**Background**

A regional education authority buys teaching equipment for its technical colleges by open tender. The colleges teach robot programming, but their students share a few industrial machines. The authority wants a servo-driven six-axis desktop arm that students can build from a kit, program and repair at their own bench. It expects to take 2,000 a year. It is a cheap product: price weighs heavily in the award.

**Goals**

- Six driven axes, with the tool able to point sideways and straight down at the bench.
- A payload of 100 g at the tool face, carried in moves of a few seconds. The arm may rest empty between exercises.
- A reach of at least 250 mm from the shoulder axis to the tool face.
- An unloaded joint speed of 350 degrees per second.
- At least 150 degrees of turn about the vertical axis.
- Return to a taught point within 5 mm.
- Any drive can be replaced with ordinary hand tools, without unbolting the arm from the bench. The college stores hold only one type of drive.

**Constraints**

- The arm is screwed to the bench with M4 screws, and its foot takes up no more than 90 x 110 mm.
- Total mass is below 0.9 kg.
- The colleges already own controllers with six 50 Hz pulse outputs on three-pin plugs at 2.54 mm pitch, and fused 6 V supplies that give 15 A. The arm must run from these.
- The colleges' tools fit a 25-tooth spline, 5.9 mm across, with an M3 thread in its centre. The last axis must offer it.
- Use is indoors, dry and at room temperature.

# The design

**What the bench and the stores decide**

The controllers, the 6 V supply and the tool spline all point to the standard 55 g hobby servo with metal gears. Its output is the required 25-tooth spline, so the sixth servo's bare shaft is the tool face. One type on all six axes gives the stores one spare. It stalls at 1.0 N m, turns at 350°/s unloaded, and I allow 0.33 N m for continuous holding. Six at 2 A make 12 A at stall, within the 15 A supply. The speed target rules out extra reduction: a 2:1 stage would halve the load on a servo, but also its speed. Every joint is therefore driven 1:1, and the arm has to be light enough for that.

**Keeping the forearm's moment off the shoulder**

I set the upper arm at 116 mm between pivots, the bend axis 172 mm ahead of the elbow and the tool axis 28 mm beyond that. With the forearm level, the elbow moment is:

- payload: 0.1 kg x 9.81 x 0.20 m = 0.20 N m
- tool servo and bracket: about 74 g at 0.19 m = 0.14 N m
- rest of the forearm: about 146 g at 0.105 m = 0.15 N m
- roll servo behind the elbow: -0.02 N m

That is 0.47 N m. The obvious layout puts the elbow servo at the elbow. The shoulder then carries the weight beyond the elbow, the forearm's moment and one more servo, over 0.9 N m stretched out. That is practically stall.

Instead, the elbow servo stands on the turntable and drives a crank, and a push rod passes the motion to the elbow. Crank and elbow lever are both 33 mm, and the rod is as long as the upper arm, so the linkage is a 1:1 parallelogram. The shoulder now carries only weight acting at the elbow: 0.41 kg x 9.81 x 0.116 m x cos 17° = 0.446 N m at its forward stop, plus about 0.025 for the arm itself. Both joints work at 0.47 N m, under half of stall.

The roll servo could sit at the wrist. There it would raise the elbow's load to about 0.55 N m, so it goes behind the elbow and turns the whole forearm tube.

The linkage has a bad end. With the elbow fully folded, the lever stands only 21° off the rod, and stall torque puts 1.0 / (0.033 x sin 21°) = 85 N into it. The rod is 5.8 x 1.9 mm and buckles at π² x 70,000 x 3.3 / 116² = 170 N, twice that. An overhung 85 N doesn't belong on a servo spline. The crank therefore sits on a steel axle that runs in a ball bearing in the near arm plate and a bush on the far side. The rod's force closes inside the upper arm, and the elbow servo's spline floats 0.5 mm endways in its horn, so it takes no thrust.

**The turntable**

Stretched out, about half a kilogram hangs 0.22 m from the vertical axis, 1.1 N m; I use 1.2. A servo's short output shaft is no place for that moment. A sealed 30 x 42 x 7 bearing takes it: over its 36 mm ball circle it is a couple of about 33 N, against a rating of 2.9 kN. A turned hub on the base holds the inner ring, and two flat rings clamp the outer ring to the turntable floor.

The turn servo could hang in the base, but it needs 31 mm below its ears and the base is only 18 mm high. I turn it upside down between the turntable's cheeks, where there is room. The price is a lead that travels with the turntable.

**Folded sheet, a few turned pieces**

The structure has twelve different sheet pieces. At 2,000 a year, a mould for each is a lot of tooling for a cheap kit. Laser cutting needs none, and the bends need only a brake and simple mandrels. All are 1.9 mm 5052-H32 aluminium, and every bend has a 1.9 mm inside radius. An M3 thread gets 3.8 turns in that sheet, so the servos screw straight into it without nuts. There is some 170 g of sheet in the arm. In steel it would be about 500 g, which breaks the mass limit and loads every servo further.

Laser edges aren't round enough for bearings, so those seats are reamed or bored afterwards. Hubs and plugs are turned in 6061-T6, axles and roll shaft in free-cutting steel. The forearm is a sawn 6063-T6 tube, 20.6 mm across and 98 mm long, bored at each end for a plug with 0.04 mm of play.

**The wrist**

The roll shaft runs in one 6 mm ball bearing in the housing's front wall. The second support is the roll servo's own output, 37 mm behind. The forearm's 0.41 N m at the bearing puts about 11 N on it. A second bearing would relieve it but needs another wall in the housing. That wall goes in unless the servo's maker confirms the 11 N.

A fork on the tube carries the bend servo on its upper leg and a ball bearing in its lower leg. A bracket between them holds the tool servo. Gravity asks less than 0.1 N m of roll and bend, because the payload is at most 37 mm from the bend axis.

With the fork upright the tool points sideways, and with the forearm level it points straight down after 90° of roll. That is exactly the end of a centred servo's travel. I set the roll horn on two teeth, 28.8°, so the tool can pass vertical.

**Leads**

The leads run in the open, where students can follow and change them. Those of the bend and tool servos run in spiral wrap above the tube. The three leads from elbow and wrist are tied to the far arm plate and far cheek, with a loop at the shoulder, and continue in latched extensions. All six end in one tail with three-pin plugs. I estimate 110 mm of free lead at the shoulder for a greatest span of 66 mm, 269 for 232 at the wrist and, tightest, 116 for 108 at the elbow. All need trying through full travel, and any that pulls must be longer.

**Building and repairing it**

The clinch standoffs and the flanged bearings, all but the elbow's two, are pressed into their plates before these are joined. The hub, bearing and turntable go together upside down and are screwed to the base from below. The turn servo follows, pushed into its horn before its plate is tightened, so that it finds the axis itself. The upper arm is built as a unit and set between the cheeks. The far shoulder servo's centre screw is then drawn in by a 2 mm driver through the hollow crank axle, before the near servo closes that path. Elbow housing, rod, tube, fork and bracket follow in that order.

For service, the near servo must come off before the far one. The turn servo needs both shoulder servos off and the upper arm lifted out. The roll servo needs the tube off and a spring pin driven out. The bend servo needs the tool servo off.

**Against the brief**

- Six axes, tool sideways and down: met, with 28.8° of roll past vertical.
- Payload 100 g in short moves: met for torque, at 0.47 N m of 1.0; how warm the servos get in repeated moves is to be tested. It can't be held continuously: at 0.33 N m the elbow holds about 30 g. Even empty, the shoulder stays under 0.33 only while the upper arm is more than about 30° above level. The arm should be parked empty and drawn in.
- Reach 250 mm: met. With the elbow opened to its stop, √(116² + 200² + 2 x 116 x 200 x cos 51.5°) = 287 mm.
- Speed 350°/s unloaded: not shown. The servo's rating is exactly that, and the empty arm's own weight, up to 0.36 N m at the shoulder, leaves about 225°/s. If that counts as unloaded, a faster servo is needed. At 0.47 N m, expect about half.
- Turn 150°: met, 180°.
- Return within 5 mm: to be tested. One degree of total play at 290 mm already uses it up. The joints' play must be measured and summed first; if it is over, the servos must be tighter.
- Drive replacement: met on the bench, though the roll servo needs a pin punch, and tied leads need new cable ties. One type of drive: met.
- Footprint 90 x 110 mm: met, 78.5 x 97 mm, with slots for M4.
- Mass 0.9 kg: about 0.74 kg estimated, to be weighed.
- Controller, supply and tool spline: met, with 12 A of 15 A, 25 teeth, 5.9 mm and M3.
- Price: not costed; needs quotes before the bid.
- Kit for students: not shown. Pressed parts must come assembled, the upper arm whole.
- Indoors, dry, room temperature: met with aluminium, brass and steel, coated except in the bearings.

The weak spots: the upper arm and all it carries rest on the two shoulder servos' splines, whose side load is still to be worked out. No joint has a brake, so only gear friction holds the arm without power. The authority has yet to say whether it may sink; if not, it needs springs or a brake. The fork seats on just 25 mm² of collar, but clamped with about 1.5 kN it opens only at 2.2 N m, twice stall. The wrist axes don't meet in one point, which makes the students' kinematics harder; the authority must judge that too.

design.py (build123d, millimetres) builds the pieces and their assembly, and ends with product, the parts list, where each made piece names the folder of its shop programs. Part 1 of 2:

FILE: design.py
"""Desktop six-axis servo arm with a parallelogram elbow: bent aluminium sheet, a tube forearm and six hobby servos."""
import math

from build123d import *


# ---------------------------------------------------------------- sheet and screw holes
T = 1.9
BEND_R = T  # inside radius of every bend
BEND = BEND_R + T  # from a bend's outer corner to the flat
RELIEF = 1.6  # width of the notch beside a bend
M3, M3_CLEAR, M3_FITTED, M3_PITCH = 3, 3.4, 3.1, 0.5
PRESS = 0.01  # bearing seats are reamed so much under
LEAD_IN, EDGE_BREAK = 0.4, 0.3

# ---------------------------------------------------------------- servo, MG996R class; z = 0 is the face of the ears that seats
SERVO_L, SERVO_W = 40.4, 20
SERVO_AXIS = 10.1  # output from the lead's end of the case
SERVO_MID = SERVO_AXIS - SERVO_L / 2
SERVO_DEPTH, SERVO_SHOULDER, SERVO_TOP = 31, 4.5, 7
SERVO_GEAR_COVER = 35  # length of the raised part of the lid
SERVO_SEAMS = (-5, -25)
SERVO_BEVEL = 3
EAR_SPAN, EAR_W, EAR_T, EAR_HOLE = 54, 19, 2.5, 4.2
EAR_PITCH = (48.5, 10)
RIB_L, RIB_W, RIB_H = 3.4, 1.6, 2.5
BOSS_D, BOSS_TOP = 13, 8.2
BOOT_L, BOOT_W, BOOT_H, BOOT_Z = 4.5, 4.5, 3.4, -26
CASE_SCREW_PITCH = (35.4, 15.2)
CASE_SCREW_D, CASE_SCREW_L, CASE_SCREW_HEAD_D, CASE_SCREW_HEAD_H = 2, 4, 3.6, 1.4
CASE_SCREW_Z = -SERVO_DEPTH + CASE_SCREW_HEAD_H + 0.1
SPLINE_D, SPLINE_ROOT, SPLINE_TEETH, SPLINE_TOP, SPLINE_THREAD = 5.9, 5.4, 25, 11.8, 6  # 25-tooth servo spline, M3 centre
OUTPUT_FOOT = 5
WINDOW_PLAY, RIB_NOTCH_L, RIB_NOTCH_W = 0.5, 3.8, 3
# 25T disc horn with four M3 holes on a 14 circle
HORN_D, HORN_T, HORN_HUB_D, HORN_H, HORN_PCD, HORN_BORE = 20, 2.5, 9, 4.5, 14, 3.2
HORN_WEB = 1.2
HORN_FACE = SPLINE_TOP + HORN_WEB
HORN_SEAT, CUP_D, CUP_DEPTH = HORN_D + 0.05, 22, 1.5  # a turned recess centres the horn by its rim
SPLINE_FLOAT = 0.5  # the splines of J1 and J3 stand so far off the floor of their horns: they pass torque and no thrust
CENTRE_HOLE = 6.5  # passes the head of a horn's centre screw

# ---------------------------------------------------------------- bearings: bore, outside, width, flange, flange width
PIVOT_BEARING = (3, 9, 4, 10.6, 0.8)  # MF93ZZ
SHAFT_BEARING = (6, 12, 4, 13.6, 0.8)  # MF126ZZ
PIVOT_W, PIVOT_FLANGE = PIVOT_BEARING[2], PIVOT_BEARING[4]
PIVOT_SEAT, SHAFT_SEAT = PIVOT_BEARING[1] - PRESS, SHAFT_BEARING[1] - PRESS
PIVOT_PROUD = PIVOT_W - PIVOT_FLANGE - T  # the plain end stands so far out of the sheet
SHAFT_D, SHAFT_BODY_D = SHAFT_BEARING[0] - 0.01, 7.6  # journal and shoulder for an MF126
TURN_BORE, TURN_D, TURN_W = 30, 42, 7  # 6806-2RS
TURN_LANDS, SEAL_DEPTH = (34.2, 37.8), 0.4  # the rings' faces end at these diameters
BUSH_BORE, BUSH_D, BUSH_L = 6, 8, 6  # wrapped composite bush
# DIN 471 circlips: groove diameter, groove width, thickness, greatest width, height of the lugs, gap
HUB_CLIP = (28.6, 1.6, 1.5, 3.5, 5, 4.2)  # for a shaft of 30
AXLE_CLIP = (5.7, 0.8, 0.7, 1.3, 2.7, 1.5)  # for a shaft of 6
SPACER_D, SPACER_BORE = 6, 3.2
HEX_AF, STANDOFF_THREAD = 5.5, 8
CLINCH_D, CLINCH_SHORT, CLINCH_LONG = 4.2, 3, 4  # self-clinching standoffs, each the spacer and the nut of a pivot

# ---------------------------------------------------------------- base
BASE_H, BASE_W = 18, 69
BASE_FRONT, BASE_REAR = -42, 36.5
DECK_FRONT, DECK_REAR = -19.5, 34.5
DECK_SLOT = 28
WALL_EDGE = 0.6  # lower edge of a wall between its feet
WALL_NOSE = [(BASE_FRONT, 7), (-38.5, 9), (-25.5, 16.5), (DECK_FRONT - RELIEF, 16.5)]
WALL_HEEL_Z = 10
WALL_HOLE, WALL_HOLE_D = (-30, 10), 3
FOOT_L, FOOT_OUT, FOOT_R = 20, 14, 5
FOOT_SLOT, FOOT_SLOT_W, FOOT_SLOT_OUT = 11, 4.5, 8.2  # for M4 bench screws
FOOT_RELIEF = 9
FEET_X = (BASE_FRONT + FOOT_L / 2, BASE_REAR - FOOT_L / 2)

# ---------------------------------------------------------------- turntable and J1 drive
FLOOR_Z = 29
TURN_Z = FLOOR_Z + T - TURN_W  # the bearing's top is flush with the floor's
RING_D, RING_BORE, RING_EAR_R, RING_BLEND = 47, 39.6, 3.6, 2
RING_SPACER = 5  # 0.1 less than the bearing stands out of the floor, so that the two rings pinch it
POST_R, POST_ANGLES, POST_L = 25.5, (-127, 127, 0), 8
POSTS = [(POST_R * math.cos(math.radians(a)), POST_R * math.sin(math.radians(a))) for a in POST_ANGLES]
POST_HOLE = 4  # lets J1's servo centre itself on its horn before its plate is screwed down
TURN_PLATE_Z = FLOOR_Z + 2 * T + POST_L
TURN_PLATE_W, TURN_PLATE_FRONT, POST_PAD_R, POST_PAD_WAIST = 28, -39, 4.5, 8
TURN_PLATE_TAPER = (9, 5)  # of its nose, which the crank passes
HUB_FOOT_D, HUB_SEAT_D, HUB_SPIGOT_D, HUB_COLLAR = 33, TURN_BORE + PRESS, 20, 2.1
HUB_SHOULDER = TURN_Z - BASE_H
HUB_H = HUB_SHOULDER + TURN_W + HUB_CLIP[1] + HUB_COLLAR
HUB_HORN = TURN_PLATE_Z + T - HORN_FACE - SPLINE_FLOAT - BASE_H
HUB_SCREW_R, HUB_THREAD, DECK_HOLE = 13, 5, HUB_SPIGOT_D + 0.2
HUB_SCREWS = [(HUB_SCREW_R, 0), (0, HUB_SCREW_R), (-HUB_SCREW_R, 0), (0, -HUB_SCREW_R)]
FLOOR_FRONT, FLOOR_REAR, FLOOR_SLOT = -28, 31.5, 22
SHOULDER = (-39.5, 78)
CHEEK_R, CHEEK_SLOPE = 24, -45  # the shoulder servos lie along the slope
CHEEK_NOTCH_AT, CHEEK_NOTCH_L, CHEEK_NOTCH_DEPTH = 47, 33, 4
CHEEK_SLOT_N, CHEEK_SLOT_L, CHEEK_SLOT_W = 14.3, 14, 4
CHEEK_EDGE_HOLES, CHEEK_EDGE_HOLE_N = 21, 20.5
CHEEK_RING_R, CHEEK_RING_ANGLES, CHEEK_HOLE_D = 18.7, (90, 120, 240, 270), 3.2
CHEEK_TOE, CHEEK_HEEL_R = 5, 6
CHEEK_TIE_HOLE = 36  # in the far cheek, in line with its slot

# ---------------------------------------------------------------- upper arm, crank and rod
ARM_L, ARM_FOOT_R, ARM_HEAD_R, ARM_GAP = 116, 16, 9, 22
ARM_OUT = ARM_GAP / 2 + T
ARM_HOLES = [(61, 14), (81, 8), (98, 5)]
ARM_SLOT_AT, ARM_SLOT_L, ARM_SLOT_W = 35, 21.5, 6
ARM_SMALL_HOLES, ARM_SMALL_HOLE_D = [(22.5, 11.2), (22.5, -11.2)], 3
ARM_SPACERS = [(13, 6), (13, -6)]
ELBOW_AXLE_D, SPIGOT_D, SPIGOT_PRESS, SPIGOT_PROUD, ELBOW_THREAD = 6.35, 5, 0.03, 0.5, 6
ELBOW_AXLE_END = ARM_OUT + SPIGOT_PROUD
HOUSING_IN = ELBOW_AXLE_END + PIVOT_PROUD
ROD_IN = HOUSING_IN + CLINCH_LONG  # the face that both of the rod's bearings are clamped to
ROD_OUT = ROD_IN + PIVOT_W - PIVOT_FLANGE
CRANK_IN = ROD_IN - CLINCH_SHORT
CRANK_OUT = CRANK_IN + T
AXLE_FLANGE_T, AXLE_BORE, AXLE_JOURNAL_D, AXLE_END = 1.5, HORN_BORE, BUSH_BORE - 0.04, 14
NEAR_HORN = CRANK_OUT + AXLE_FLANGE_T  # the face of J3's horn, from the arm's middle
AXLE_L, AXLE_SHOULDER = NEAR_HORN + AXLE_END, NEAR_HORN - ARM_OUT - SHAFT_BEARING[4]
AXLE_GROOVE = AXLE_SHOULDER + SHAFT_BEARING[2]
AXLE_SEAT_END = AXLE_GROOVE + AXLE_CLIP[1] + 1.5
CHEEK_OUT = NEAR_HORN + SPLINE_FLOAT + HORN_FACE  # the cheeks are set to a gauge, within 0.3 at the shoulder
SHOULDER_HUB_L = CHEEK_OUT - HORN_FACE - ARM_OUT
LEVER = (33, 1.5)  # the rod's pin from the elbow, along and above the forearm
CRANK_L, CRANK_HUB_R, CRANK_END_R, CRANK_BORE = math.hypot(*LEVER), 11.5, 6, SHAFT_BODY_D + 0.2
ROD_W, ROD_EYE_D, ROD_BLEND = 5.8, 13, 4

# ---------------------------------------------------------------- elbow housing and J4 drive: x back along the forearm, z up, from the elbow
HOUSING_OUT = HOUSING_IN + T
ELBOW_SEAT = PIVOT_BEARING[1]  # a push fit: these bearings go in when the housing sits on the arm
HOUSING_FRONT, HOUSING_LOW, HOUSING_HIGH = -23.7, 6.5, 30.5
HOUSING_SIDE = [  # corners of a side, each with its radius
    (-10.5, HOUSING_HIGH, 4), (-2, 35.5, 6), (26, 35.5, 3), (30, 29, 1.5), (39, 29, 3), (39, -4, 5), (29, -4, 4),
    (27, 1.5, 1), (22, 1.5, 1), (19, -6.5, 8), (6, -6.5, 3), (-3, -12, 9), (-18, HOUSING_LOW, 3)]
HOUSING_HOLES = [(-13.2, 18.3, 9.5), (-1.3, 13, 8), (10, 9.7, 6.3), (18.2, 9.7, 4), (35.3, 25, 4), (17, 0, 3.5)]
HOUSING_WINDOW, HOUSING_WINDOW_SIZE = (11.6, 22.8), (18, 7.5)
HOUSING_SLOT, HOUSING_SLOT_SIZE = (35.3, 15), (9, 3.4)
TUBE_Z = 19
MOUNT_X = 22.5  # seat of the roll servo
MOUNT_W, MOUNT_LOW, MOUNT_TOP, MOUNT_CORNER = 26.6, 1.5, 66, 6
MOUNT_SCREWS = [(27.3, 17.3), (27.3, 5.3)]
MOUNT_EAR_R, MOUNT_BEND_TOP = 3.2, 6.5
ROLL_POST_L, ROLL_POST_STUD = 10, 4
SHAFT_X = MOUNT_X - HORN_FACE - ROLL_POST_L
ROLL_BEARING_X = HOUSING_FRONT + T + SHAFT_BEARING[4]
SHAFT_FLANGE_T = 2.5

# ---------------------------------------------------------------- forearm tube
TUBE_D, TUBE_WALL, TUBE_L = 20.637, 1.5, 98  # 13/16 inch stock
TUBE_SEAT, TUBE_SEAT_L, TUBE_MOUTH, TUBE_MOUTH_L = 18, 16.5, 19, 1.5  # each end is bored for its plug
CROSS_AT, CROSS_ANGLE = 8, 52  # cross screws: from each end, and from the top toward the near side
SPOT_FACE_D, SPOT_FACE_R = 6.35, TUBE_D / 2 - 0.45  # the flat under each of their heads
PLUG_D, PLUG_RIM_D = TUBE_SEAT - 0.04, TUBE_MOUTH - 0.15
PLUG_L, PLUG_BORE, PLUG_NOSE = 16, 6.03, 2
PIN_D, PIN_L, PIN_WALL, PIN_AT = 2, 16, 0.4, 11.5  # ISO 8752 spring pin through plug and shaft
TUBE_X = ROLL_BEARING_X - SHAFT_BEARING[2] - PLUG_NOSE
SHAFT_BODY_L, SHAFT_PIN, SHAFT_L = SHAFT_X - ROLL_BEARING_X, SHAFT_X - TUBE_X + PIN_AT, SHAFT_X - TUBE_X + PLUG_L
STUB_D, STUB_COLLAR = 8, 5
STUB_L, STUB_THREAD, STUB_CROSS_THREAD = 13, 8, 7
KEY_HOLE, KEY_PLAY, KEY_CORNERS, KEY_L = 5, 0.05, 6.6, T - 0.3  # the square that carries the fork
FORK_WASHER_D, FORK_WASHER_T = 9, 0.8  # spans the fork's square hole

# ---------------------------------------------------------------- wrist
FORK_X = TUBE_X - TUBE_L - STUB_COLLAR
FORK_H, FORK_W, FORK_REACH, FORK_TOP_L, FORK_TOP_R = 49, 28, 42, 61, 4
FORK_SLOT_AT, FORK_SLOT_L, FORK_SLOT_W = 21.5, 21, 10
BRACKET_TOP = FORK_H / 2 - HORN_FACE
BRACKET_BOTTOM = -FORK_H / 2 + PIVOT_FLANGE + CLINCH_SHORT
BRACKET_MID = (BRACKET_TOP + BRACKET_BOTTOM) / 2
BRACKET_FACE, BRACKET_FRONT, BRACKET_REAR, BRACKET_R = 14.5, -46, 10.5, 9
FLANGE_FRONT, FLANGE_R = -15, BRACKET_REAR
BRACKET_RELIEF = 3.6  # width of the round notch before each flange; it is as deep as the bend and no deeper
TOOL_X = -28

# ---------------------------------------------------------------- leads
WIRE_D, WRIST_WRAP_D, TAIL_WRAP_D = 1.3, 5.2, 8.8
WRAP_PITCH, WRAP_SEAM_D = 9, 0.5
TAIL = [(62, 15, 105), (69, 20, 92), (76, 28, 74), (88, 42, 49), (101, 56, 29), (114, 66, 16)]
PLUG_PLACES = [(136, 66, -30), (141, 74, -20), (158, 86, 12), (156, 95, 18), (134, 92, 40), (126, 97, 55)]  # x, y and heading on the table
TIE_X, TIE_Z, TIE_W, TIE_T = 14.75, HOUSING_HOLES[2][1], 2.5, 1  # keeps the wrist leads off the roll horn
TIE_SPAN, TIE_HEAD = 4, (4.5, 3.5, 4.5)
ARM_TIE = (ARM_SMALL_HOLES[1][0], ARM_SMALL_HOLES[1][1] - (TIE_T + TIE_SPAN) / 2)  # round the far plate's rear edge
CHEEK_TIE = (CHEEK_TIE_HOLE + (TIE_T + TIE_SPAN) / 2, CHEEK_SLOT_N)
COUPLING_L, COUPLING_W, COUPLING_H = 22, 10, 4.2  # a servo's plug, latched in the socket of its extension
SOCKET_L, SOCKET_W, SOCKET_H, SOCKET_PITCH, SOCKET_KEY = 14, 7.8, 2.6, 2.54, 0.7  # JR servo plug

# ---------------------------------------------------------------- pose
BASE_YAW, ARM_ANGLE, FOREARM_ANGLE, ROLL_ANGLE = -5, 53, 19.5, 5
ROLL_INDEX = 2 * 360 / SPLINE_TEETH  # J4's horn is set on two teeth from the middle, so that the tool can roll past straight down
CRANK_ANGLE = FOREARM_ANGLE + math.degrees(math.atan2(LEVER[1], LEVER[0]))

UP = (Align.CENTER, Align.CENTER, Align.MIN)
DOWN = (Align.CENTER, Align.CENTER, Align.MAX)
X, Y, Z = Vector(1, 0, 0), Vector(0, 1, 0), Vector(0, 0, 1)
EAR_HOLES = [(SERVO_MID + i * EAR_PITCH[0] / 2, j * EAR_PITCH[1] / 2) for i in (-1, 1) for j in (-1, 1)]
CASE_SCREWS = [(SERVO_MID + i * CASE_SCREW_PITCH[0] / 2, j * CASE_SCREW_PITCH[1] / 2) for i in (-1, 1) for j in (-1, 1)]
HORN_HOLES = [(HORN_PCD / 2 * math.cos(math.radians(a)), HORN_PCD / 2 * math.sin(math.radians(a))) for a in (45, 135, 225, 315)]


# ================================================================ sketches and features that several pieces share
def side_plane(y):
    """An upright plane at y, with x to the rear and the sketch's y up; it extrudes toward -y."""
    return Plane.XZ.offset(-y)


def outline(corners):
    """A closed outline through corners (x, y) or (x, y, radius)."""
    with BuildSketch() as sketch:
        with BuildLine():
            Polyline(*[c[:2] for c in corners], close=True)
        make_face()
        for x, y, *radius in corners:
            if radius:
                fillet(sketch.vertices().sort_by_distance((x, y, 0))[0], radius[0])
    face = sketch.face()
    return face if face.normal_at().Z > 0 else -face


def link_outline(length, r0, r1):
    """Two round ends along x, joined by their tangents."""
    sin = (r0 - r1) / length
    cos = math.sqrt(1 - sin * sin)
    with BuildSketch() as sketch:
        with BuildLine():
            foot = ThreePointArc((r0 * sin, r0 * cos), (-r0, 0), (r0 * sin, -r0 * cos))
            head = ThreePointArc((length + r1 * sin, -r1 * cos), (length + r1, 0), (length + r1 * sin, r1 * cos))
            Line(foot @ 1, head @ 0)
            Line(head @ 1, foot @ 0)
        make_face()
    return sketch.sketch


def bend_section(centre, a, b, start=0, sweep=90):
    """The section of a bend about centre, from direction a toward b."""
    with BuildSketch() as sketch:
        with BuildLine():
            inner = CenterArc((0, 0), BEND_R, start, sweep)
            outer = CenterArc((0, 0), BEND, start, sweep)
            Line(inner @ 0, outer @ 0)
            Line(inner @ 1, outer @ 1)
        make_face()
    return Plane(centre, x_dir=a, z_dir=a.cross(b)) * sketch.sketch


def servo_window():
    """Window, rib notches and tapped holes for a servo whose output is on the origin and whose lead leaves at +x."""
    with BuildSketch() as sketch:
        with Locations((SERVO_MID, 0)):
            Rectangle(SERVO_L + WINDOW_PLAY, SERVO_W + WINDOW_PLAY)
            SlotOverall(SERVO_L + WINDOW_PLAY + 2 * RIB_NOTCH_L, RIB_NOTCH_W)
        with Locations(*EAR_HOLES):
            Circle(M3 / 2)
    return sketch.sketch


def horn_pattern(centre_d):
    """Clearance holes for a disc horn's screws, round a centre hole."""
    with BuildSketch() as sketch:
        Circle(centre_d / 2)
        with Locations(*HORN_HOLES):
            Circle(M3_CLEAR / 2)
    return sketch.sketch


def groove_section(clip):
    """What a circlip's groove takes from its shaft."""
    with BuildSketch() as sketch:
        Circle(clip[0] / 2 + clip[2])
        Circle(clip[0] / 2, mode=Mode.SUBTRACT)
    return sketch.sketch


def plug_section(length):
    """Half the section of a plug in the tube: it ends flush at z = 0, and its rim stops in the tube's mouth."""
    r, rim_r = PLUG_D / 2, PLUG_RIM_D / 2
    return Plane.XZ * outline([(0, -length), (r - LEAD_IN, -length), (r, LEAD_IN - length), (r, -TUBE_MOUTH_L), (rim_r, -TUBE_MOUTH_L), (rim_r, 0), (0, 0)])


def spline_section():
    radii = (SPLINE_D / 2, SPLINE_ROOT / 2)
    step = math.pi / SPLINE_TEETH
    return outline([(radii[k % 2] * math.cos(k * step), radii[k % 2] * math.sin(k * step)) for k in range(2 * SPLINE_TEETH)])


def rims(part, d):
    """The round edges of that diameter."""
    return [e for e in part.edges().filter_by(GeomType.CIRCLE) if abs(2 * e.radius - d) < 1e-3]


def rim(part, d, z):
    """The round edge of that diameter at that height."""
    return [e for e in rims(part, d) if abs(e.arc_center.Z - z) < 1e-3]


# ================================================================ sheet pieces
def make_base():
    half, deck_mid = BASE_W / 2, (DECK_FRONT + DECK_REAR) / 2
    with BuildPart() as base:
        with BuildSketch(side_plane(half)):  # wall
            inner = (BASE_FRONT + FOOT_L, BASE_REAR - FOOT_L)
            add(outline([(BASE_FRONT, BEND), *WALL_NOSE, (DECK_FRONT - RELIEF, BASE_H - BEND), (DECK_REAR, BASE_H - BEND),
                         (BASE_REAR, WALL_HEEL_Z), (BASE_REAR, BEND), (inner[1] - RELIEF, BEND), (inner[1] - RELIEF, WALL_EDGE),
                         (inner[0] + RELIEF, WALL_EDGE), (inner[0] + RELIEF, BEND)]))
            with Locations((DECK_FRONT - RELIEF / 2, BASE_H - BEND), (inner[0] + RELIEF / 2, BEND), (inner[1] - RELIEF / 2, BEND)):
                Circle(RELIEF / 2, mode=Mode.SUBTRACT)
            with Locations(WALL_HOLE):
                Circle(WALL_HOLE_D / 2, mode=Mode.SUBTRACT)
            with Locations((deck_mid, BASE_H - BEND)):
                SlotOverall(DECK_SLOT, RELIEF, mode=Mode.SUBTRACT)
        extrude(amount=T)
        deck_bend = bend_section((deck_mid, half - BEND, BASE_H - BEND), Y, Z)
        extrude(deck_bend, amount=(DECK_REAR - DECK_FRONT) / 2, both=True)
        extrude(deck_bend, amount=DECK_SLOT / 2, both=True, mode=Mode.SUBTRACT)  # slot along the bend
        for x in FEET_X:
            extrude(bend_section((x, half + BEND_R, BEND), -Y, -Z), amount=FOOT_L / 2, both=True)
            extrude(bend_section((x, half + BEND_R, BEND), -Y, -Z, 22.5, 45), amount=FOOT_RELIEF / 2, both=True, mode=Mode.SUBTRACT)
            with BuildSketch():
                add(outline([(x - FOOT_L / 2, half + BEND_R), (x + FOOT_L / 2, half + BEND_R),
                             (x + FOOT_L / 2, half + FOOT_OUT, FOOT_R), (x - FOOT_L / 2, half + FOOT_OUT, FOOT_R)]))
                with Locations((x, half + FOOT_SLOT_OUT)):
                    SlotOverall(FOOT_SLOT, FOOT_SLOT_W, mode=Mode.SUBTRACT)
            extrude(amount=T)
        mirror(about=Plane.XZ)
        with BuildSketch(Plane.XY.offset(BASE_H - T)):  # deck
            with Locations((deck_mid, 0)):
                Rectangle(DECK_REAR - DECK_FRONT, BASE_W - 2 * BEND)
            Circle(DECK_HOLE / 2, mode=Mode.SUBTRACT)
            with Locations(*HUB_SCREWS):
                Circle(M3_CLEAR / 2, mode=Mode.SUBTRACT)
            with Locations((deck_mid, half - BEND), (deck_mid, BEND - half)):
                SlotOverall(DECK_SLOT, RELIEF, mode=Mode.SUBTRACT)
        extrude(amount=T)
    return base.part


def cheek_outline():
    """One cheek, from the floor's underside; its features lie along (s) and across (n) the shoulder servo."""
    frame = Location((SHOULDER[0], SHOULDER[1] - FLOOR_Z), CHEEK_SLOPE)
    cos, sin = math.cos(math.radians(CHEEK_SLOPE)), math.sin(math.radians(CHEEK_SLOPE))

    def at(s, n):
        return tuple((frame * Pos(s, n)).position)[:2]

    heel = (FLOOR_REAR - SHOULDER[0] + CHEEK_R * sin) / cos
    start, end, low = CHEEK_NOTCH_AT - CHEEK_NOTCH_L / 2, CHEEK_NOTCH_AT + CHEEK_NOTCH_L / 2, CHEEK_R - CHEEK_NOTCH_DEPTH
    with BuildSketch() as sketch:
        add(outline([at(0, -CHEEK_R), (FLOOR_FRONT, CHEEK_TOE), (FLOOR_FRONT, BEND), (FLOOR_REAR, BEND),
                     (*at(heel, CHEEK_R), CHEEK_HEEL_R), (*at(end, CHEEK_R), 2), (*at(end - CHEEK_NOTCH_DEPTH, low), 2),
                     (*at(start + CHEEK_NOTCH_DEPTH, low), 2), (*at(start, CHEEK_R), 2), at(0, CHEEK_R)]))
        with Locations((0, BEND)):
            SlotOverall(FLOOR_SLOT, RELIEF, mode=Mode.SUBTRACT)
        with Locations(frame):
            Circle(CHEEK_R)
            add(servo_window(), rotation=180, mode=Mode.SUBTRACT)
            with Locations((CHEEK_NOTCH_AT, CHEEK_SLOT_N)):
                SlotOverall(CHEEK_SLOT_L, CHEEK_SLOT_W, mode=Mode.SUBTRACT)
            with Locations(*[(CHEEK_NOTCH_AT + k * CHEEK_EDGE_HOLES, CHEEK_EDGE_HOLE_N) for k in (-1, 1)],
                           *[Vector(CHEEK_RING_R, 0).rotate(Axis.Z, a) for a in CHEEK_RING_ANGLES]):
                Circle(CHEEK_HOLE_D / 2, mode=Mode.SUBTRACT)
    return sketch.sketch


def make_turntable():
    mid, length = (FLOOR_FRONT + FLOOR_REAR) / 2, FLOOR_REAR - FLOOR_FRONT
    with BuildPart() as turntable:
        extrude(side_plane(CHEEK_OUT) * cheek_outline(), amount=T, dir=-Y)
        extrude(bend_section((mid, CHEEK_OUT - BEND, BEND), Y, -Z), amount=length / 2, both=True)
        extrude(bend_section((0, CHEEK_OUT - BEND, BEND), Y, -Z), amount=FLOOR_SLOT / 2, both=True, mode=Mode.SUBTRACT)  # slot along the bend
        mirror(about=Plane.XZ)
        with BuildSketch(side_plane(CHEEK_OUT)):  # for the leads' tie
            with Locations(Location((SHOULDER[0], SHOULDER[1] - FLOOR_Z), CHEEK_SLOPE) * Pos(CHEEK_TIE_HOLE, CHEEK_SLOT_N)):
                Circle(CHEEK_HOLE_D / 2)
        extrude(amount=T, mode=Mode.SUBTRACT)
        with BuildSketch():  # floor
            with Locations((mid, 0)):
                Rectangle(length, 2 * (CHEEK_OUT - BEND))
            Circle(TURN_D / 2, mode=Mode.SUBTRACT)
            with Locations(*POSTS):
                Circle(M3_CLEAR / 2, mode=Mode.SUBTRACT)
            with Locations((0, CHEEK_OUT - BEND), (0, BEND - CHEEK_OUT)):
                SlotOverall(FLOOR_SLOT, RELIEF, mode=Mode.SUBTRACT)
        extrude(amount=T)
    return turntable.part


def make_retaining_ring():  # one below and one above the floor hold J1's bearing by its outer ring
    with BuildPart() as ring:
        with BuildSketch() as sketch:
            Circle(RING_D / 2)
            with Locations(*POSTS):
                Circle(RING_EAR_R)
            fillet([v for v in sketch.vertices() if abs(math.hypot(v.X, v.Y) - RING_D / 2) < 1e-4], RING_BLEND)
        extrude(amount=T)
        Hole(RING_BORE / 2)
        with Locations(*POSTS):
            Hole(M3_CLEAR / 2)
    return ring.part


def make_turn_servo_plate():
    (x, y), rear, half = POSTS[1], POSTS[2][0] + POST_PAD_R, TURN_PLATE_W / 2
    side = [(TURN_PLATE_FRONT, half - TURN_PLATE_TAPER[1], 3), (TURN_PLATE_FRONT + TURN_PLATE_TAPER[0], half, 6),
            (x - POST_PAD_R, half, 2), (x - POST_PAD_R, y + POST_PAD_R, 4), (x + POST_PAD_R, y + POST_PAD_R, 4),
            (x + POST_PAD_R + POST_PAD_WAIST, half, 4), (rear - 2 * POST_PAD_WAIST, half, 6), (rear, POST_PAD_R, 3)]
    with BuildPart() as plate:
        with BuildSketch():
            add(outline(side + [(a, -b, r) for a, b, r in reversed(side)]))
            add(servo_window(), mode=Mode.SUBTRACT)
            with Locations(*POSTS):
                Circle(POST_HOLE / 2, mode=Mode.SUBTRACT)
        extrude(amount=T)
    return plate.part


def arm_outline():
    with BuildSketch() as sketch:
        add(link_outline(ARM_L, ARM_FOOT_R, ARM_HEAD_R))
        for x, d in ARM_HOLES:
            with Locations((x, 0)):
                Circle(d / 2, mode=Mode.SUBTRACT)
        with Locations((ARM_SLOT_AT, 0)):
            SlotOverall(ARM_SLOT_L, ARM_SLOT_W, mode=Mode.SUBTRACT)
        with Locations(*ARM_SMALL_HOLES):
            Circle(ARM_SMALL_HOLE_D / 2, mode=Mode.SUBTRACT)
        with Locations(*ARM_SPACERS):
            Circle(M3_CLEAR / 2, mode=Mode.SUBTRACT)
        with Locations((ARM_L, 0)):
            Circle(SPIGOT_D / 2, mode=Mode.SUBTRACT)
    return sketch.sketch


def make_near_arm_plate():
    with BuildPart() as plate:
        extrude(arm_outline(), amount=T)
        Hole(SHAFT_SEAT / 2)
    return plate.part


def make_far_arm_plate():
    with BuildPart() as plate:
        extrude(arm_outline(), amount=T)
        extrude(horn_pattern(BUSH_D), amount=T, mode=Mode.SUBTRACT)
    return plate.part


def make_crank():
    with BuildPart() as crank:
        extrude(link_outline(CRANK_L, CRANK_HUB_R, CRANK_END_R), amount=T)
        extrude(horn_pattern(CRANK_BORE), amount=T, mode=Mode.SUBTRACT)
        with Locations((CRANK_L, 0)):
            Hole(CLINCH_D / 2)
    return crank.part


def make_push_rod():
    with BuildPart() as rod:
        with BuildSketch() as sketch:
            with Locations((ARM_L / 2, 0)):
                Rectangle(ARM_L, ROD_W)
            with Locations((0, 0), (ARM_L, 0)):
                Circle(ROD_EYE_D / 2)
            fillet([v for v in sketch.vertices() if abs(abs(v.Y) - ROD_W / 2) < 1e-6], ROD_BLEND)
        extrude(amount=T)
        with Locations((0, 0), (ARM_L, 0)):
            Hole(PIVOT_SEAT / 2)
    return rod.part


def make_elbow_housing():
    mid, height = (HOUSING_LOW + HOUSING_HIGH) / 2, HOUSING_HIGH - HOUSING_LOW
    with BuildPart() as housing:
        with BuildSketch(side_plane(HOUSING_OUT)):  # side
            add(outline([(HOUSING_FRONT + BEND, HOUSING_LOW), (HOUSING_FRONT + BEND, HOUSING_HIGH), *HOUSING_SIDE]))
            Circle(ELBOW_SEAT / 2, mode=Mode.SUBTRACT)
            for x, z, d in HOUSING_HOLES:
                with Locations((x, z)):
                    Circle(d / 2, mode=Mode.SUBTRACT)
            with Locations(HOUSING_WINDOW):
                RectangleRounded(*HOUSING_WINDOW_SIZE, 1, mode=Mode.SUBTRACT)
            with Locations(HOUSING_SLOT):
                SlotOverall(*HOUSING_SLOT_SIZE, rotation=90, mode=Mode.SUBTRACT)
            with Locations(LEVER):
                Circle(CLINCH_D / 2, mode=Mode.SUBTRACT)
            with Locations(*MOUNT_SCREWS):
                Circle(M3_CLEAR / 2, mode=Mode.SUBTRACT)
        extrude(amount=T)
        extrude(bend_section((HOUSING_FRONT + BEND, HOUSING_OUT - BEND, mid), Y, -X), amount=height / 2, both=True)
        mirror(about=Plane.XZ)
        with BuildSketch(Plane.YZ.offset(HOUSING_FRONT)):  # front wall
            with Locations((0, mid)):
                Rectangle(2 * (HOUSING_OUT - BEND), height)
            with Locations((0, TUBE_Z)):
                Circle(SHAFT_SEAT / 2, mode=Mode.SUBTRACT)
        extrude(amount=T)
    return housing.part


def make_roll_servo_mount():
    flat, half, root = HOUSING_IN - BEND, MOUNT_W / 2, MOUNT_X + BEND_R
    (x, high), step = MOUNT_SCREWS[0], MOUNT_BEND_TOP + RELIEF
    with BuildPart() as mount:
        with BuildSketch(side_plane(HOUSING_IN)):  # ear
            add(outline([(root, MOUNT_LOW), (x + MOUNT_EAR_R, MOUNT_LOW, MOUNT_EAR_R), (x + MOUNT_EAR_R, high + MOUNT_EAR_R, 2), (root, high + MOUNT_EAR_R, 2)]))
            with Locations(*MOUNT_SCREWS):  # tapped
                Circle(M3 / 2, mode=Mode.SUBTRACT)
        extrude(amount=T)
        extrude(bend_section((root, flat, (MOUNT_LOW + MOUNT_BEND_TOP) / 2), Y, -X), amount=(MOUNT_BEND_TOP - MOUNT_LOW) / 2, both=True)
        mirror(about=Plane.XZ)
        with BuildSketch(Plane.YZ.offset(MOUNT_X - T)):  # upright plate
            side = [(flat, MOUNT_LOW), (flat, MOUNT_BEND_TOP), (half, step), (half, MOUNT_TOP - MOUNT_CORNER, 3), (half - MOUNT_CORNER / 2, MOUNT_TOP, 3)]
            add(outline(side + [(-y, *rest) for y, *rest in reversed(side)]))
            with Locations((0, TUBE_Z)):
                add(servo_window(), rotation=-90, mode=Mode.SUBTRACT)
        extrude(amount=T)
    return mount.part


def make_wrist_fork():
    half = FORK_W / 2
    with BuildPart() as fork:
        with BuildSketch(Plane.YZ.offset(-T)):  # web, keyed on the stub's square
            Rectangle(FORK_W, FORK_H - 2 * BEND)
            Rectangle(KEY_HOLE, KEY_HOLE, mode=Mode.SUBTRACT)
        extrude(amount=T)
        for way in (1, -1):
            extrude(bend_section((-BEND, 0, way * (FORK_H / 2 - BEND)), X, way * Z), amount=half, both=True)
        with BuildSketch(Plane.XY.offset(FORK_H / 2 - T)):  # servo leg
            add(outline([(-BEND, -half), (-BEND, half), (-FORK_TOP_L, half, FORK_TOP_R), (-FORK_TOP_L, -half, FORK_TOP_R)]))
            with Locations((-FORK_REACH, 0)):
                add(servo_window(), rotation=180, mode=Mode.SUBTRACT)
        extrude(amount=T)
        with BuildSketch(Plane.XY.offset(-FORK_H / 2)):  # pivot leg
            add(outline([(-BEND, -half), (-BEND, half), (-FORK_REACH, half), (-FORK_REACH, -half)]))
            with Locations((-FORK_REACH, 0)):
                Circle(half)
                Circle(PIVOT_SEAT / 2, mode=Mode.SUBTRACT)
            with Locations((-FORK_SLOT_AT, 0)):
                SlotOverall(FORK_SLOT_L, FORK_SLOT_W, mode=Mode.SUBTRACT)
        extrude(amount=T)
    return fork.part


def flange_outline(centre_d):
    """A flange of the wrist bracket: it tapers from the bend to a round end about the J5 axis."""
    root = Vector(FLANGE_FRONT, -BRACKET_FACE + BEND)
    touch = (root.normalized() * FLANGE_R).rotate(Axis.Z, -math.degrees(math.acos(FLANGE_R / root.length)))
    with BuildSketch() as sketch:
        with BuildLine():
            Polyline(touch, root, (FLANGE_R, root.Y), (FLANGE_R, 0))
            ThreePointArc((FLANGE_R, 0), (0, FLANGE_R), touch)
        make_face()
        add(horn_pattern(centre_d), mode=Mode.SUBTRACT)
    return sketch.sketch


def make_wrist_bracket():
    high, low, notch = BRACKET_TOP - BEND, BRACKET_BOTTOM + BEND, FLANGE_FRONT - BRACKET_RELIEF / 2
    with BuildPart() as bracket:
        with BuildSketch(side_plane(-BRACKET_FACE + T)):  # servo plate
            add(outline([(BRACKET_REAR, low), (BRACKET_REAR, high), (notch, high), (notch, BRACKET_TOP), (BRACKET_FRONT, BRACKET_TOP, BRACKET_R),
                         (BRACKET_FRONT, BRACKET_BOTTOM, BRACKET_R), (notch, BRACKET_BOTTOM), (notch, low)]))
            with Locations((TOOL_X, BRACKET_MID)):
                add(servo_window(), rotation=180, mode=Mode.SUBTRACT)
        extrude(amount=T)
        for z, way in ((high, 1), (low, -1)):
            extrude(bend_section(((notch + BRACKET_REAR) / 2, -BRACKET_FACE + BEND, z), -Y, way * Z), amount=(BRACKET_REAR - notch) / 2, both=True)
        with BuildSketch(side_plane(-BRACKET_FACE + BEND)):  # relief notches
            with Locations((notch, BRACKET_TOP), (notch, BRACKET_BOTTOM)):
                SlotOverall(2 * BEND, BRACKET_RELIEF, rotation=90)
        extrude(amount=BEND, mode=Mode.SUBTRACT)
        extrude(Plane.XY.offset(BRACKET_TOP - T) * flange_outline(CENTRE_HOLE), amount=T, dir=Z)
        extrude(Plane.XY.offset(BRACKET_BOTTOM) * flange_outline(CLINCH_D), amount=T, dir=Z)  # its four holes pass the driver
    return bracket.part


# ================================================================ tube and turned pieces
def make_base_hub():  # holds the inner ring of J1's bearing between a shoulder and a circlip, and centres J1's horn
    with BuildPart() as hub:
        Cylinder(HUB_FOOT_D / 2, HUB_SHOULDER, align=UP)
        Cylinder(HUB_SEAT_D / 2, HUB_H, align=UP)
        Cylinder(HUB_SPIGOT_D / 2, T, align=DOWN)
        extrude(Plane.XY.offset(HUB_SHOULDER + TURN_W) * groove_section(HUB_CLIP), amount=HUB_CLIP[1], mode=Mode.SUBTRACT)
        with Locations((0, 0, HUB_H)):
            Hole(HORN_SEAT / 2, HUB_H - HUB_HORN)
        chamfer(rim(hub, HUB_SEAT_D, HUB_H) + rim(hub, HORN_SEAT, HUB_H) + rim(hub, HUB_SPIGOT_D, -T), EDGE_BREAK)
        extrude(horn_pattern(CENTRE_HOLE), amount=HUB_H, both=True, mode=Mode.SUBTRACT)
        with Locations(*HUB_SCREWS):
            Hole(M3 / 2, HUB_THREAD)
    return hub.part


def make_shoulder_hub():  # centres J2's horn on the bush, whose end is its pilot in the far arm plate
    with BuildPart() as hub:
        Cylinder(CUP_D / 2, SHOULDER_HUB_L, align=UP)
        Cylinder(CUP_D / 2, CUP_DEPTH, align=DOWN)
        Cylinder(HORN_SEAT / 2, CUP_DEPTH, align=DOWN, mode=Mode.SUBTRACT)
        extrude(horn_pattern(BUSH_D), amount=SHOULDER_HUB_L, mode=Mode.SUBTRACT)
        chamfer(rim(hub, HORN_SEAT, -CUP_DEPTH) + rim(hub, BUSH_D, SHOULDER_HUB_L) + rim(hub, CUP_D, SHOULDER_HUB_L), EDGE_BREAK)
    return hub.part


def make_crank_axle():  # runs in both arm plates and takes the rod's force off J3's spline; its bore passes the driver of J2's centre screw
    with BuildPart() as axle:
        Cylinder(CUP_D / 2, AXLE_FLANGE_T, align=UP)
        Cylinder(CUP_D / 2, CUP_DEPTH, align=DOWN)
        Cylinder(HORN_SEAT / 2, CUP_DEPTH, align=DOWN, mode=Mode.SUBTRACT)
        Cylinder(SHAFT_BODY_D / 2, AXLE_SHOULDER, align=UP)
        Cylinder(SHAFT_D / 2, AXLE_SEAT_END, align=UP)
        Cylinder(AXLE_JOURNAL_D / 2, AXLE_L, align=UP)
        extrude(Plane.XY.offset(AXLE_GROOVE) * groove_section(AXLE_CLIP), amount=AXLE_CLIP[1], mode=Mode.SUBTRACT)
        chamfer(rim(axle, HORN_SEAT, -CUP_DEPTH) + rim(axle, SHAFT_BODY_D, AXLE_SHOULDER) + rim(axle, AXLE_JOURNAL_D, AXLE_L), EDGE_BREAK)
        extrude(horn_pattern(AXLE_BORE), amount=AXLE_L, mode=Mode.SUBTRACT)
    return axle.part


def make_elbow_axle():  # both arm plates are pressed against its shoulders, and its ends carry the elbow's bearings
    with BuildPart() as axle:
        Cylinder(ELBOW_AXLE_D / 2, ARM_GAP)
        Cylinder((SPIGOT_D + SPIGOT_PRESS) / 2, 2 * ELBOW_AXLE_END)
        chamfer(rim(axle, SPIGOT_D + SPIGOT_PRESS, ELBOW_AXLE_END) + rim(axle, SPIGOT_D + SPIGOT_PRESS, -ELBOW_AXLE_END), EDGE_BREAK)
        with Locations((0, 0, ELBOW_AXLE_END), (0, 0, -ELBOW_AXLE_END)):
            Hole(M3 / 2, ELBOW_THREAD)
    return axle.part


def make_roll_shaft():
    with BuildPart() as shaft:
        Cylinder(HORN_D / 2, SHAFT_FLANGE_T, align=UP)
        Cylinder(SHAFT_BODY_D / 2, SHAFT_BODY_L, align=UP)
        Cylinder(SHAFT_D / 2, SHAFT_L, align=UP)
        chamfer(rim(shaft, SHAFT_D, SHAFT_L) + rim(shaft, HORN_D, SHAFT_FLANGE_T), LEAD_IN)
        with Locations((0, HORN_PCD / 2), (0, -HORN_PCD / 2)):  # fitted, so that the screws centre it on the posts
            Hole(M3_FITTED / 2)
        with Locations(Location((0, 0, SHAFT_PIN)) * Rot(0, 0, -CROSS_ANGLE) * Rot(0, 90, 0)):
            Hole(PIN_D / 2)
    return shaft.part


def make_tube_plug():  # pinned to the roll shaft
    with BuildPart() as plug:
        revolve(plug_section(PLUG_L), Axis.Z)
        Cylinder(SHAFT_BODY_D / 2, PLUG_NOSE, align=UP)
        Hole(PLUG_BORE / 2)
        chamfer(rim(plug, PLUG_BORE, PLUG_NOSE), EDGE_BREAK)
        with Locations(Location((0, 0, -PIN_AT), (0, 90, 0))):
            Hole(PIN_D / 2)
        with Locations(Location((0, 0, -CROSS_AT), (-90, 0, 0))):  # tapped
            Cylinder(M3 / 2, PLUG_D, align=UP, mode=Mode.SUBTRACT)
    return plug.part


def make_forearm_tube():
    with BuildPart() as tube:
        Cylinder(TUBE_D / 2, TUBE_L, align=UP)
        Hole(TUBE_D / 2 - TUBE_WALL)
        with Locations(Location((0, 0, TUBE_L)), Location((0, 0, 0), (180, 0, 0))):
            CounterBoreHole(TUBE_SEAT / 2, TUBE_MOUTH / 2, TUBE_MOUTH_L, TUBE_SEAT_L)
        chamfer(rim(tube, TUBE_MOUTH, 0) + rim(tube, TUBE_MOUTH, TUBE_L), EDGE_BREAK)
        with Locations(*[Location((0, SPOT_FACE_R, z), (-90, 0, 0)) for z in (CROSS_AT, TUBE_L - CROSS_AT)]):
            Cylinder(SPOT_FACE_D / 2, TUBE_WALL, align=UP, mode=Mode.SUBTRACT)
            Hole(M3_FITTED / 2, 2 * TUBE_WALL)
    return tube.part


def make_wrist_stub():  # the tube's front plug, the collar and the fork's key in one
    top = STUB_COLLAR + KEY_L
    with BuildPart() as stub:
        revolve(plug_section(STUB_L), Axis.Z)
        Cylinder(STUB_D / 2, STUB_COLLAR, align=UP)
        Cylinder(KEY_CORNERS / 2, top, align=UP)
        chamfer(rim(stub, KEY_CORNERS, top), EDGE_BREAK)
        with BuildSketch(Plane.XY.offset(STUB_COLLAR)):
            Circle(STUB_D / 2)
            Rectangle(KEY_HOLE - KEY_PLAY, KEY_HOLE - KEY_PLAY, mode=Mode.SUBTRACT)
        extrude(amount=KEY_L, mode=Mode.SUBTRACT)
        with Locations((0, 0, top)):
            Hole(M3 / 2, STUB_THREAD)
        with Locations(Location((0, 0, -CROSS_AT)) * Rot(0, 0, -CROSS_ANGLE) * Rot(-90, 0, 0) * Pos(0, 0, PLUG_D / 2)):
            Hole(M3 / 2, STUB_CROSS_THREAD)
    return stub.part


# ================================================================ bought parts
def make_servo_case():
    tail, lid_end = SERVO_AXIS - SERVO_L, SERVO_AXIS - SERVO_GEAR_COVER
    with BuildPart() as case:
        with BuildSketch(Plane.XZ):
            add(outline([(tail, -SERVO_DEPTH, 1), (SERVO_AXIS - SERVO_BEVEL, -SERVO_DEPTH), (SERVO_AXIS, SERVO_BEVEL - SERVO_DEPTH), (SERVO_AXIS, SERVO_SHOULDER),
                         (SERVO_AXIS - SERVO_BEVEL, SERVO_TOP), (lid_end, SERVO_TOP), (lid_end - 1, SERVO_SHOULDER), (tail, SERVO_SHOULDER)]))
        extrude(amount=SERVO_W / 2, both=True)
        with BuildSketch(Plane.XY.offset(-SERVO_DEPTH)):
            with Locations((SERVO_MID, 0)):
                RectangleRounded(SERVO_L, SERVO_W, 1.2)
        extrude(amount=SERVO_DEPTH + SERVO_TOP, mode=Mode.INTERSECT)
        for z in SERVO_SEAMS:  # between lid, middle and floor
            with BuildSketch(Plane.XY.offset(z)):
                with Locations((SERVO_MID, 0)):
                    Rectangle(SERVO_L + 1, SERVO_W + 1)
                    RectangleRounded(SERVO_L - 0.5, SERVO_W - 0.5, 1, mode=Mode.SUBTRACT)
            extrude(amount=0.3, mode=Mode.SUBTRACT)
        with BuildSketch():  # ears
            with Locations((SERVO_MID, 0)):
                RectangleRounded(EAR_SPAN, EAR_W, 1.5)
            with Locations(*EAR_HOLES):
                Circle(EAR_HOLE / 2, mode=Mode.SUBTRACT)
        extrude(amount=-EAR_T)
        with BuildSketch(Plane.XZ):  # ribs on the ears
            add(outline([(tail - RIB_L, 0), (SERVO_AXIS + RIB_L, 0), (SERVO_AXIS + RIB_L, RIB_H / 2), (SERVO_AXIS, RIB_H), (tail, RIB_H), (tail - RIB_L, RIB_H / 2)]))
        extrude(amount=RIB_W / 2, both=True)
        Cylinder(BOSS_D / 2, BOSS_TOP, align=UP)
        with Locations((0, 0, BOSS_TOP)):
            Hole(SPLINE_D / 2 + 0.05, BOSS_TOP - OUTPUT_FOOT)
        with Locations((SERVO_AXIS, 0, BOOT_Z)):  # boot of the lead
            Box(2 * BOOT_L, BOOT_W, BOOT_H)
        with Locations(*[Location((x, y, -SERVO_DEPTH), (180, 0, 0)) for x, y in CASE_SCREWS]):
            CounterBoreHole(CASE_SCREW_D / 2, CASE_SCREW_HEAD_D / 2 + 0.1, CASE_SCREW_Z + SERVO_DEPTH, CASE_SCREW_Z + SERVO_DEPTH + CASE_SCREW_L + 1)
    return case.part


def make_servo_output():
    with BuildPart() as output:
        with Locations((0, 0, OUTPUT_FOOT)):
            Cylinder(SPLINE_D / 2, BOSS_TOP - OUTPUT_FOOT, align=UP)
        extrude(Plane.XY.offset(BOSS_TOP) * spline_section(), amount=SPLINE_TOP - BOSS_TOP)
        with Locations((0, 0, SPLINE_TOP)):
            Hole(M3 / 2, SPLINE_THREAD)
    return output.part


def make_disc_horn():
    with BuildPart() as horn:
        with Locations((0, 0, HORN_FACE)):
            Cylinder(HORN_D / 2, HORN_T, align=DOWN)
            Cylinder(HORN_HUB_D / 2, HORN_H, align=DOWN)
        chamfer(rims(horn, HORN_D), 0.3)
        extrude(spline_section(), amount=SPLINE_TOP, mode=Mode.SUBTRACT)
        Hole(HORN_BORE / 2)
        with Locations(*HORN_HOLES):
            Hole(M3 / 2)
    return horn.part


def make_inner_ring(bore, outside, width, flange, flange_w):
    """Of a flanged bearing: the flange's back lies on z = 0, the plain end points to -z."""
    with BuildPart() as ring:
        with Locations((0, 0, flange_w)):
            Cylinder(bore / 2 + 0.9, width, align=DOWN)
        Hole(bore / 2)
    return ring.part


def make_outer_ring(bore, outside, width, flange, flange_w):
    with BuildPart() as ring:
        Cylinder(flange / 2, flange_w, align=UP)
        Cylinder(outside / 2, width - flange_w, align=DOWN)
        chamfer(rim(ring, outside, flange_w - width), 0.2)
        Hole(bore / 2 + 0.95)
        with Locations((0, 0, flange_w), (0, 0, flange_w - width)):  # the shields lie below the faces
            Cylinder(outside / 2 - 0.7, 0.5, mode=Mode.SUBTRACT)
    return ring.part


def make_turn_inner_ring():
    with BuildPart() as ring:
        Cylinder(TURN_LANDS[0] / 2, TURN_W, align=UP)
        Hole(TURN_BORE / 2)
        chamfer(rims(ring, TURN_BORE), EDGE_BREAK)
    return ring.part


def make_turn_outer_ring():  # with the balls and both seals
    with BuildPart() as ring:
        Cylinder(TURN_D / 2, TURN_W, align=UP)
        chamfer(rims(ring, TURN_D), EDGE_BREAK)
        Hole(TURN_LANDS[0] / 2 + 0.05)
        with Locations((0, 0, 0), (0, 0, TURN_W)):
            Hole(TURN_LANDS[1] / 2, SEAL_DEPTH)
    return ring.part


def make_circlip(groove_d, groove_w, thickness, width, lug, gap):  # DIN 471, sprung into the middle of a groove that starts at z = 0
    inner, lug_w = groove_d / 2, 0.85 * lug
    across = (gap + lug_w) / 2
    with BuildPart() as clip:
        with BuildSketch(Plane.XY.offset((groove_w - thickness) / 2)):
            with Locations((0, 0.2 * width)):
                Circle(inner + 0.8 * width)
            Rectangle(gap + 2 * lug_w, inner + lug, align=(Align.CENTER, Align.MAX))
            Circle(inner + lug, mode=Mode.INTERSECT)
            Circle(inner, mode=Mode.SUBTRACT)
            Rectangle(gap, inner + 2 * lug, align=(Align.CENTER, Align.MAX), mode=Mode.SUBTRACT)
            with Locations(*[(way * across, -math.sqrt((inner + 0.55 * lug) ** 2 - across ** 2)) for way in (-1, 1)]):  # for the pliers
                Circle(0.2 * lug, mode=Mode.SUBTRACT)
        extrude(amount=thickness)
    return clip.part


def make_axle_bush():
    with BuildPart() as bush:
        Cylinder(BUSH_D / 2, BUSH_L, align=UP)
        Hole(BUSH_BORE / 2)
        chamfer(bush.edges().filter_by(GeomType.CIRCLE), EDGE_BREAK)
    return bush.part


def make_spring_pin():  # ISO 8752, as it sits in its hole
    with BuildPart() as pin:
        Cylinder(PIN_D / 2, PIN_L)
        chamfer(rims(pin, PIN_D), PIN_WALL / 2)
        Hole(PIN_D / 2 - PIN_WALL)
        Box(PIN_D, PIN_WALL / 2, PIN_L, align=(Align.MIN, Align.CENTER, Align.CENTER), mode=Mode.SUBTRACT)
    return pin.part


def make_socket_screw(length):  # ISO 4762 M3
    with BuildPart() as screw:
        Cylinder(5.5 / 2, 3, align=UP)
        chamfer(rim(screw, 5.5, 3), 0.3)
        Cylinder(M3 / 2, length, align=DOWN)
        with BuildSketch(Plane.XY.offset(3)):
            RegularPolygon(2.5 / 2, 6, major_radius=False)
        extrude(amount=-1.6, mode=Mode.SUBTRACT)
    return screw.part


def make_fork_screw(length):  # ISO 10644: the washer is rolled on, and its underside lies on z = 0
    with BuildPart() as screw:
        Cylinder(FORK_WASHER_D / 2, FORK_WASHER_T, align=UP)
        with Locations((0, 0, FORK_WASHER_T)):
            add(make_socket_screw(length))
    return screw.part

def make_button_screw(length):  # ISO 7380 M3
    with BuildPart() as screw:
        with BuildSketch(Plane.XZ):
            with BuildLine():
                Polyline((1.3, 1.65), (0, 1.65), (0, -length), (M3 / 2, -length), (M3 / 2, 0), (2.85, 0), (2.85, 0.3))
                RadiusArc((1.3, 1.65), (2.85, 0.3), 3.2)
            make_face()
        revolve(axis=Axis.Z)
        with BuildSketch(Plane.XY.offset(1.65)):
            RegularPolygon(2 / 2, 6, major_radius=False)
        extrude(amount=-1.1, mode=Mode.SUBTRACT)
    return screw.part


def make_pan_screw(length, d=M3, head_d=5.6, head_h=2.4):  # ISO 7045, cross recess
    with BuildPart() as screw:
        Cylinder(head_d / 2, head_h, align=UP)
        fillet(rim(screw, head_d, head_h), head_h / 2)
        Cylinder(d / 2, length, align=DOWN)
        with BuildSketch(Plane.XY.offset(head_h)):
            Rectangle(d, d / 4)
            Rectangle(d / 4, d)
        extrude(amount=-head_h / 2, mode=Mode.SUBTRACT)
    return screw.part


def hexagon_bar(length):
    """Hexagon 5.5 across flats with turned ends, from z = 0 up."""
    with BuildPart() as bar:
        Cylinder(0.59 * HEX_AF, length, align=UP)
        chamfer(bar.edges().filter_by(GeomType.CIRCLE), 0.4)
        with BuildSketch():
            RegularPolygon(HEX_AF / 2, 6, major_radius=False, rotation=30)
        extrude(amount=length, mode=Mode.INTERSECT)
    return bar.part


def make_clinch_standoff(length):  # its head is flush with the sheet's back at z = 0
    with BuildPart() as standoff:
        Cylinder(CLINCH_D / 2, length, align=UP)
        Hole(M3 / 2)
    return standoff.part


def make_standoff(length):  # tapped from both ends
    with BuildPart() as standoff:
        add(hexagon_bar(length))
        with Locations((0, 0, 0), (0, 0, length)):
            Hole(M3 / 2, STANDOFF_THREAD)
    return standoff.part


def make_roll_post():
    with BuildPart() as post:
        add(hexagon_bar(ROLL_POST_L))
        Cylinder(M3 / 2, ROLL_POST_STUD, align=DOWN)
        with Locations((0, 0, ROLL_POST_L)):
            Hole(M3 / 2, STANDOFF_THREAD)
    return post.part


def make_ring_spacer():
    with BuildPart() as spacer:
        Cylinder(SPACER_D / 2, RING_SPACER, align=UP)
        Hole(SPACER_BORE / 2)
    return spacer.part


def make_cable_tie(leads):  # drawn shut round so many leads and a web of sheet, whose outer face lies on y = 0
    depth = T + leads * WIRE_D + 0.1
    with BuildPart() as tie:
        with BuildSketch():
            with Locations((0, -depth / 2)):
                RectangleRounded(TIE_SPAN + 2 * TIE_T, depth + 2 * TIE_T, TIE_T)
                Rectangle(TIE_SPAN, depth, mode=Mode.SUBTRACT)
        extrude(amount=TIE_W / 2, both=True)
        Box(*TIE_HEAD, align=(Align.CENTER, Align.MIN, Align.CENTER))
    return tie.part


def make_lead_coupling():  # plug and socket as one
    with BuildPart() as coupling:
        Box(COUPLING_L, SOCKET_W, SOCKET_H, align=(Align.MIN, Align.CENTER, Align.CENTER))
        with Locations((COUPLING_L / 2, 0, 0)):  # the socket's shroud, with the latch
            Box(SOCKET_L, COUPLING_W, COUPLING_H)
    return coupling.part


def make_servo_plug():
    with BuildPart() as plug:
        with Locations((SOCKET_L / 2, 0, 0)):
            Box(SOCKET_L, SOCKET_W, SOCKET_H, align=UP)
        chamfer(plug.edges().filter_by(Axis.X).group_by(Axis.Z)[-1], SOCKET_KEY)  # key against reversing
        with Locations(*[(SOCKET_L, k * SOCKET_PITCH, SOCKET_H / 2) for k in (-1, 0, 1)]):
            Box(SOCKET_L, 1, 1, mode=Mode.SUBTRACT)
    return plug.part


# ================================================================ where the links stand
def facing(origin, z_dir, x_dir=None):
    """A place whose z points along z_dir."""
    return Plane(origin, x_dir=x_dir or (X if abs(z_dir.X) < 0.5 else Y), z_dir=z_dir).location


FLIP = Rot(180, 0, 0)
BASE = Rot(0, 0, BASE_YAW)
ARM = Pos(SHOULDER[0], 0, SHOULDER[1]) * Rot(0, -ARM_ANGLE, 0)
CRANK = Pos(SHOULDER[0], 0, SHOULDER[1]) * Rot(0, -CRANK_ANGLE, 0)
ROD = CRANK * Pos(CRANK_L, 0, 0) * Rot(0, CRANK_ANGLE - ARM_ANGLE, 0)
ELBOW = ARM * Pos(ARM_L, 0, 0) * Rot(0, ARM_ANGLE - FOREARM_ANGLE, 0)
ROLL = ELBOW * Pos(0, 0, TUBE_Z) * Rot(ROLL_ANGLE, 0, 0)
WRIST = ROLL * Pos(FORK_X - FORK_REACH, 0, 0)
CHEEK = Pos(SHOULDER[0], 0, SHOULDER[1]) * Rot(0, -CHEEK_SLOPE, 0)
UP_SLOPE = (-X).rotate(Axis.Y, -CHEEK_SLOPE)

SERVOS = [  # J1 to J6
    facing((0, 0, TURN_PLATE_Z + T), -Z),
    facing((SHOULDER[0], CHEEK_OUT, SHOULDER[1]), -Y, UP_SLOPE),
    facing((SHOULDER[0], -CHEEK_OUT, SHOULDER[1]), Y, UP_SLOPE),
    ELBOW * facing((MOUNT_X, 0, TUBE_Z), -X, -Z),
    WRIST * facing((0, 0, FORK_H / 2), -Z, -X),
    WRIST * facing((TOOL_X, -BRACKET_FACE + T, BRACKET_MID), -Y, -X),
]
OUTPUTS = [  # each turned with the link that it drives
    BASE * SERVOS[0],
    ARM * facing((0, CHEEK_OUT, 0), -Y),
    CRANK * facing((0, -CHEEK_OUT, 0), Y),
    ROLL * facing((MOUNT_X, 0, 0), -X) * Rot(0, 0, 45),
    SERVOS[4],
    SERVOS[5],
]
HORNS = [place * Pos(0, 0, SPLINE_FLOAT * (k in (0, 2))) for k, place in enumerate(OUTPUTS[:5])]
PIVOTS = [  # flanged bearings: near and far elbow, the rod's lower and upper end, wrist
    *[ELBOW * facing((0, way * HOUSING_OUT, 0), way * Y) for way in (-1, 1)],
    *[ROD * facing((x, -ROD_OUT, 0), -Y) for x in (0, ARM_L)],
    WRIST * Pos(0, 0, -FORK_H / 2 + T),
]
PIVOT_HEAD, PIVOT_TAIL = Pos(0, 0, PIVOT_FLANGE), Pos(0, 0, PIVOT_FLANGE - PIVOT_W) * FLIP
AXLE = HORNS[2] * Pos(0, 0, HORN_FACE)
AXLE_PIVOT = ARM * facing((0, -ARM_OUT, 0), -Y)
ROLL_PIVOT = ELBOW * facing((HOUSING_FRONT + T, 0, TUBE_Z), X)
CROSS = ROLL * Rot(CROSS_ANGLE, 0, 0)  # its z is the axis of the tube's cross screws
ROLL_POSTS = [ROLL * facing((MOUNT_X - HORN_FACE, 0, way * HORN_PCD / 2), -X) for way in (1, -1)]
PLUGS = [Pos(x, y, 0) * Rot(0, 0, a) for x, y, a in PLUG_PLACES]
LEAD_TIES = [ARM * Pos(ARM_TIE[0], ARM_OUT, ARM_TIE[1]) * Rot(0, 90, 0), CHEEK * Pos(CHEEK_TIE[0], CHEEK_OUT, CHEEK_TIE[1])]
COUPLINGS = {  # of J4, J5 and J6: body, place
    3: ("turntable", facing((-38, 17.5, 50), Y)),
    4: ("upper arm", ARM * facing((91, -5.5, -9), Z, -X)),
    5: ("upper arm", ARM * facing((104, 5.5, -7), Z, -X)),
}


def horn_screws(servo, grip):
    return [HORNS[servo] * Pos(x, y, HORN_FACE + grip) for x, y in HORN_HOLES]


# ================================================================ the way of each lead: (body, point, direction of the ribbon's width)
def run(body, place, across, *points):
    origin = place.position
    return [(body, (place * Pos(*p)).position, (place * Pos(across)).position - origin) for p in points]


def boot(body, servo):
    return run(body, SERVOS[servo], Y, (SERVO_AXIS + BOOT_L, 0, BOOT_Z))


def upright(way_points):
    """The same way, with the ribbon's width in the arm's plane, so that leads can lie side by side along y."""
    points = [point for _, point, _ in way_points]
    return [(body, point, (points[min(k + 1, len(points) - 1)] - points[max(k - 1, 0)]).cross(Y)) for k, (body, point, _) in enumerate(way_points)]


def coupled(servo, x):
    """The point of a lead that lies x along its coupling."""
    return run(*COUPLINGS[servo], Y, (x, 0, 0))


def over_tube(layer):
    """The wrist leads' way above the tube, in their wrap, and into the housing."""
    return (run("forearm", WRIST, Z, (20, 13.5 + layer, 31.5), (42, 13 + layer, 28.5)) + run("forearm", ROLL, Z, (-93, 12 + layer, 22))
            + run("housing", ELBOW, Z, (-65, 9 + layer, 39.5), (-38, 7 + layer, 36), (-22, 7.5 + layer, 34), (-10, 10 + layer, 31)))
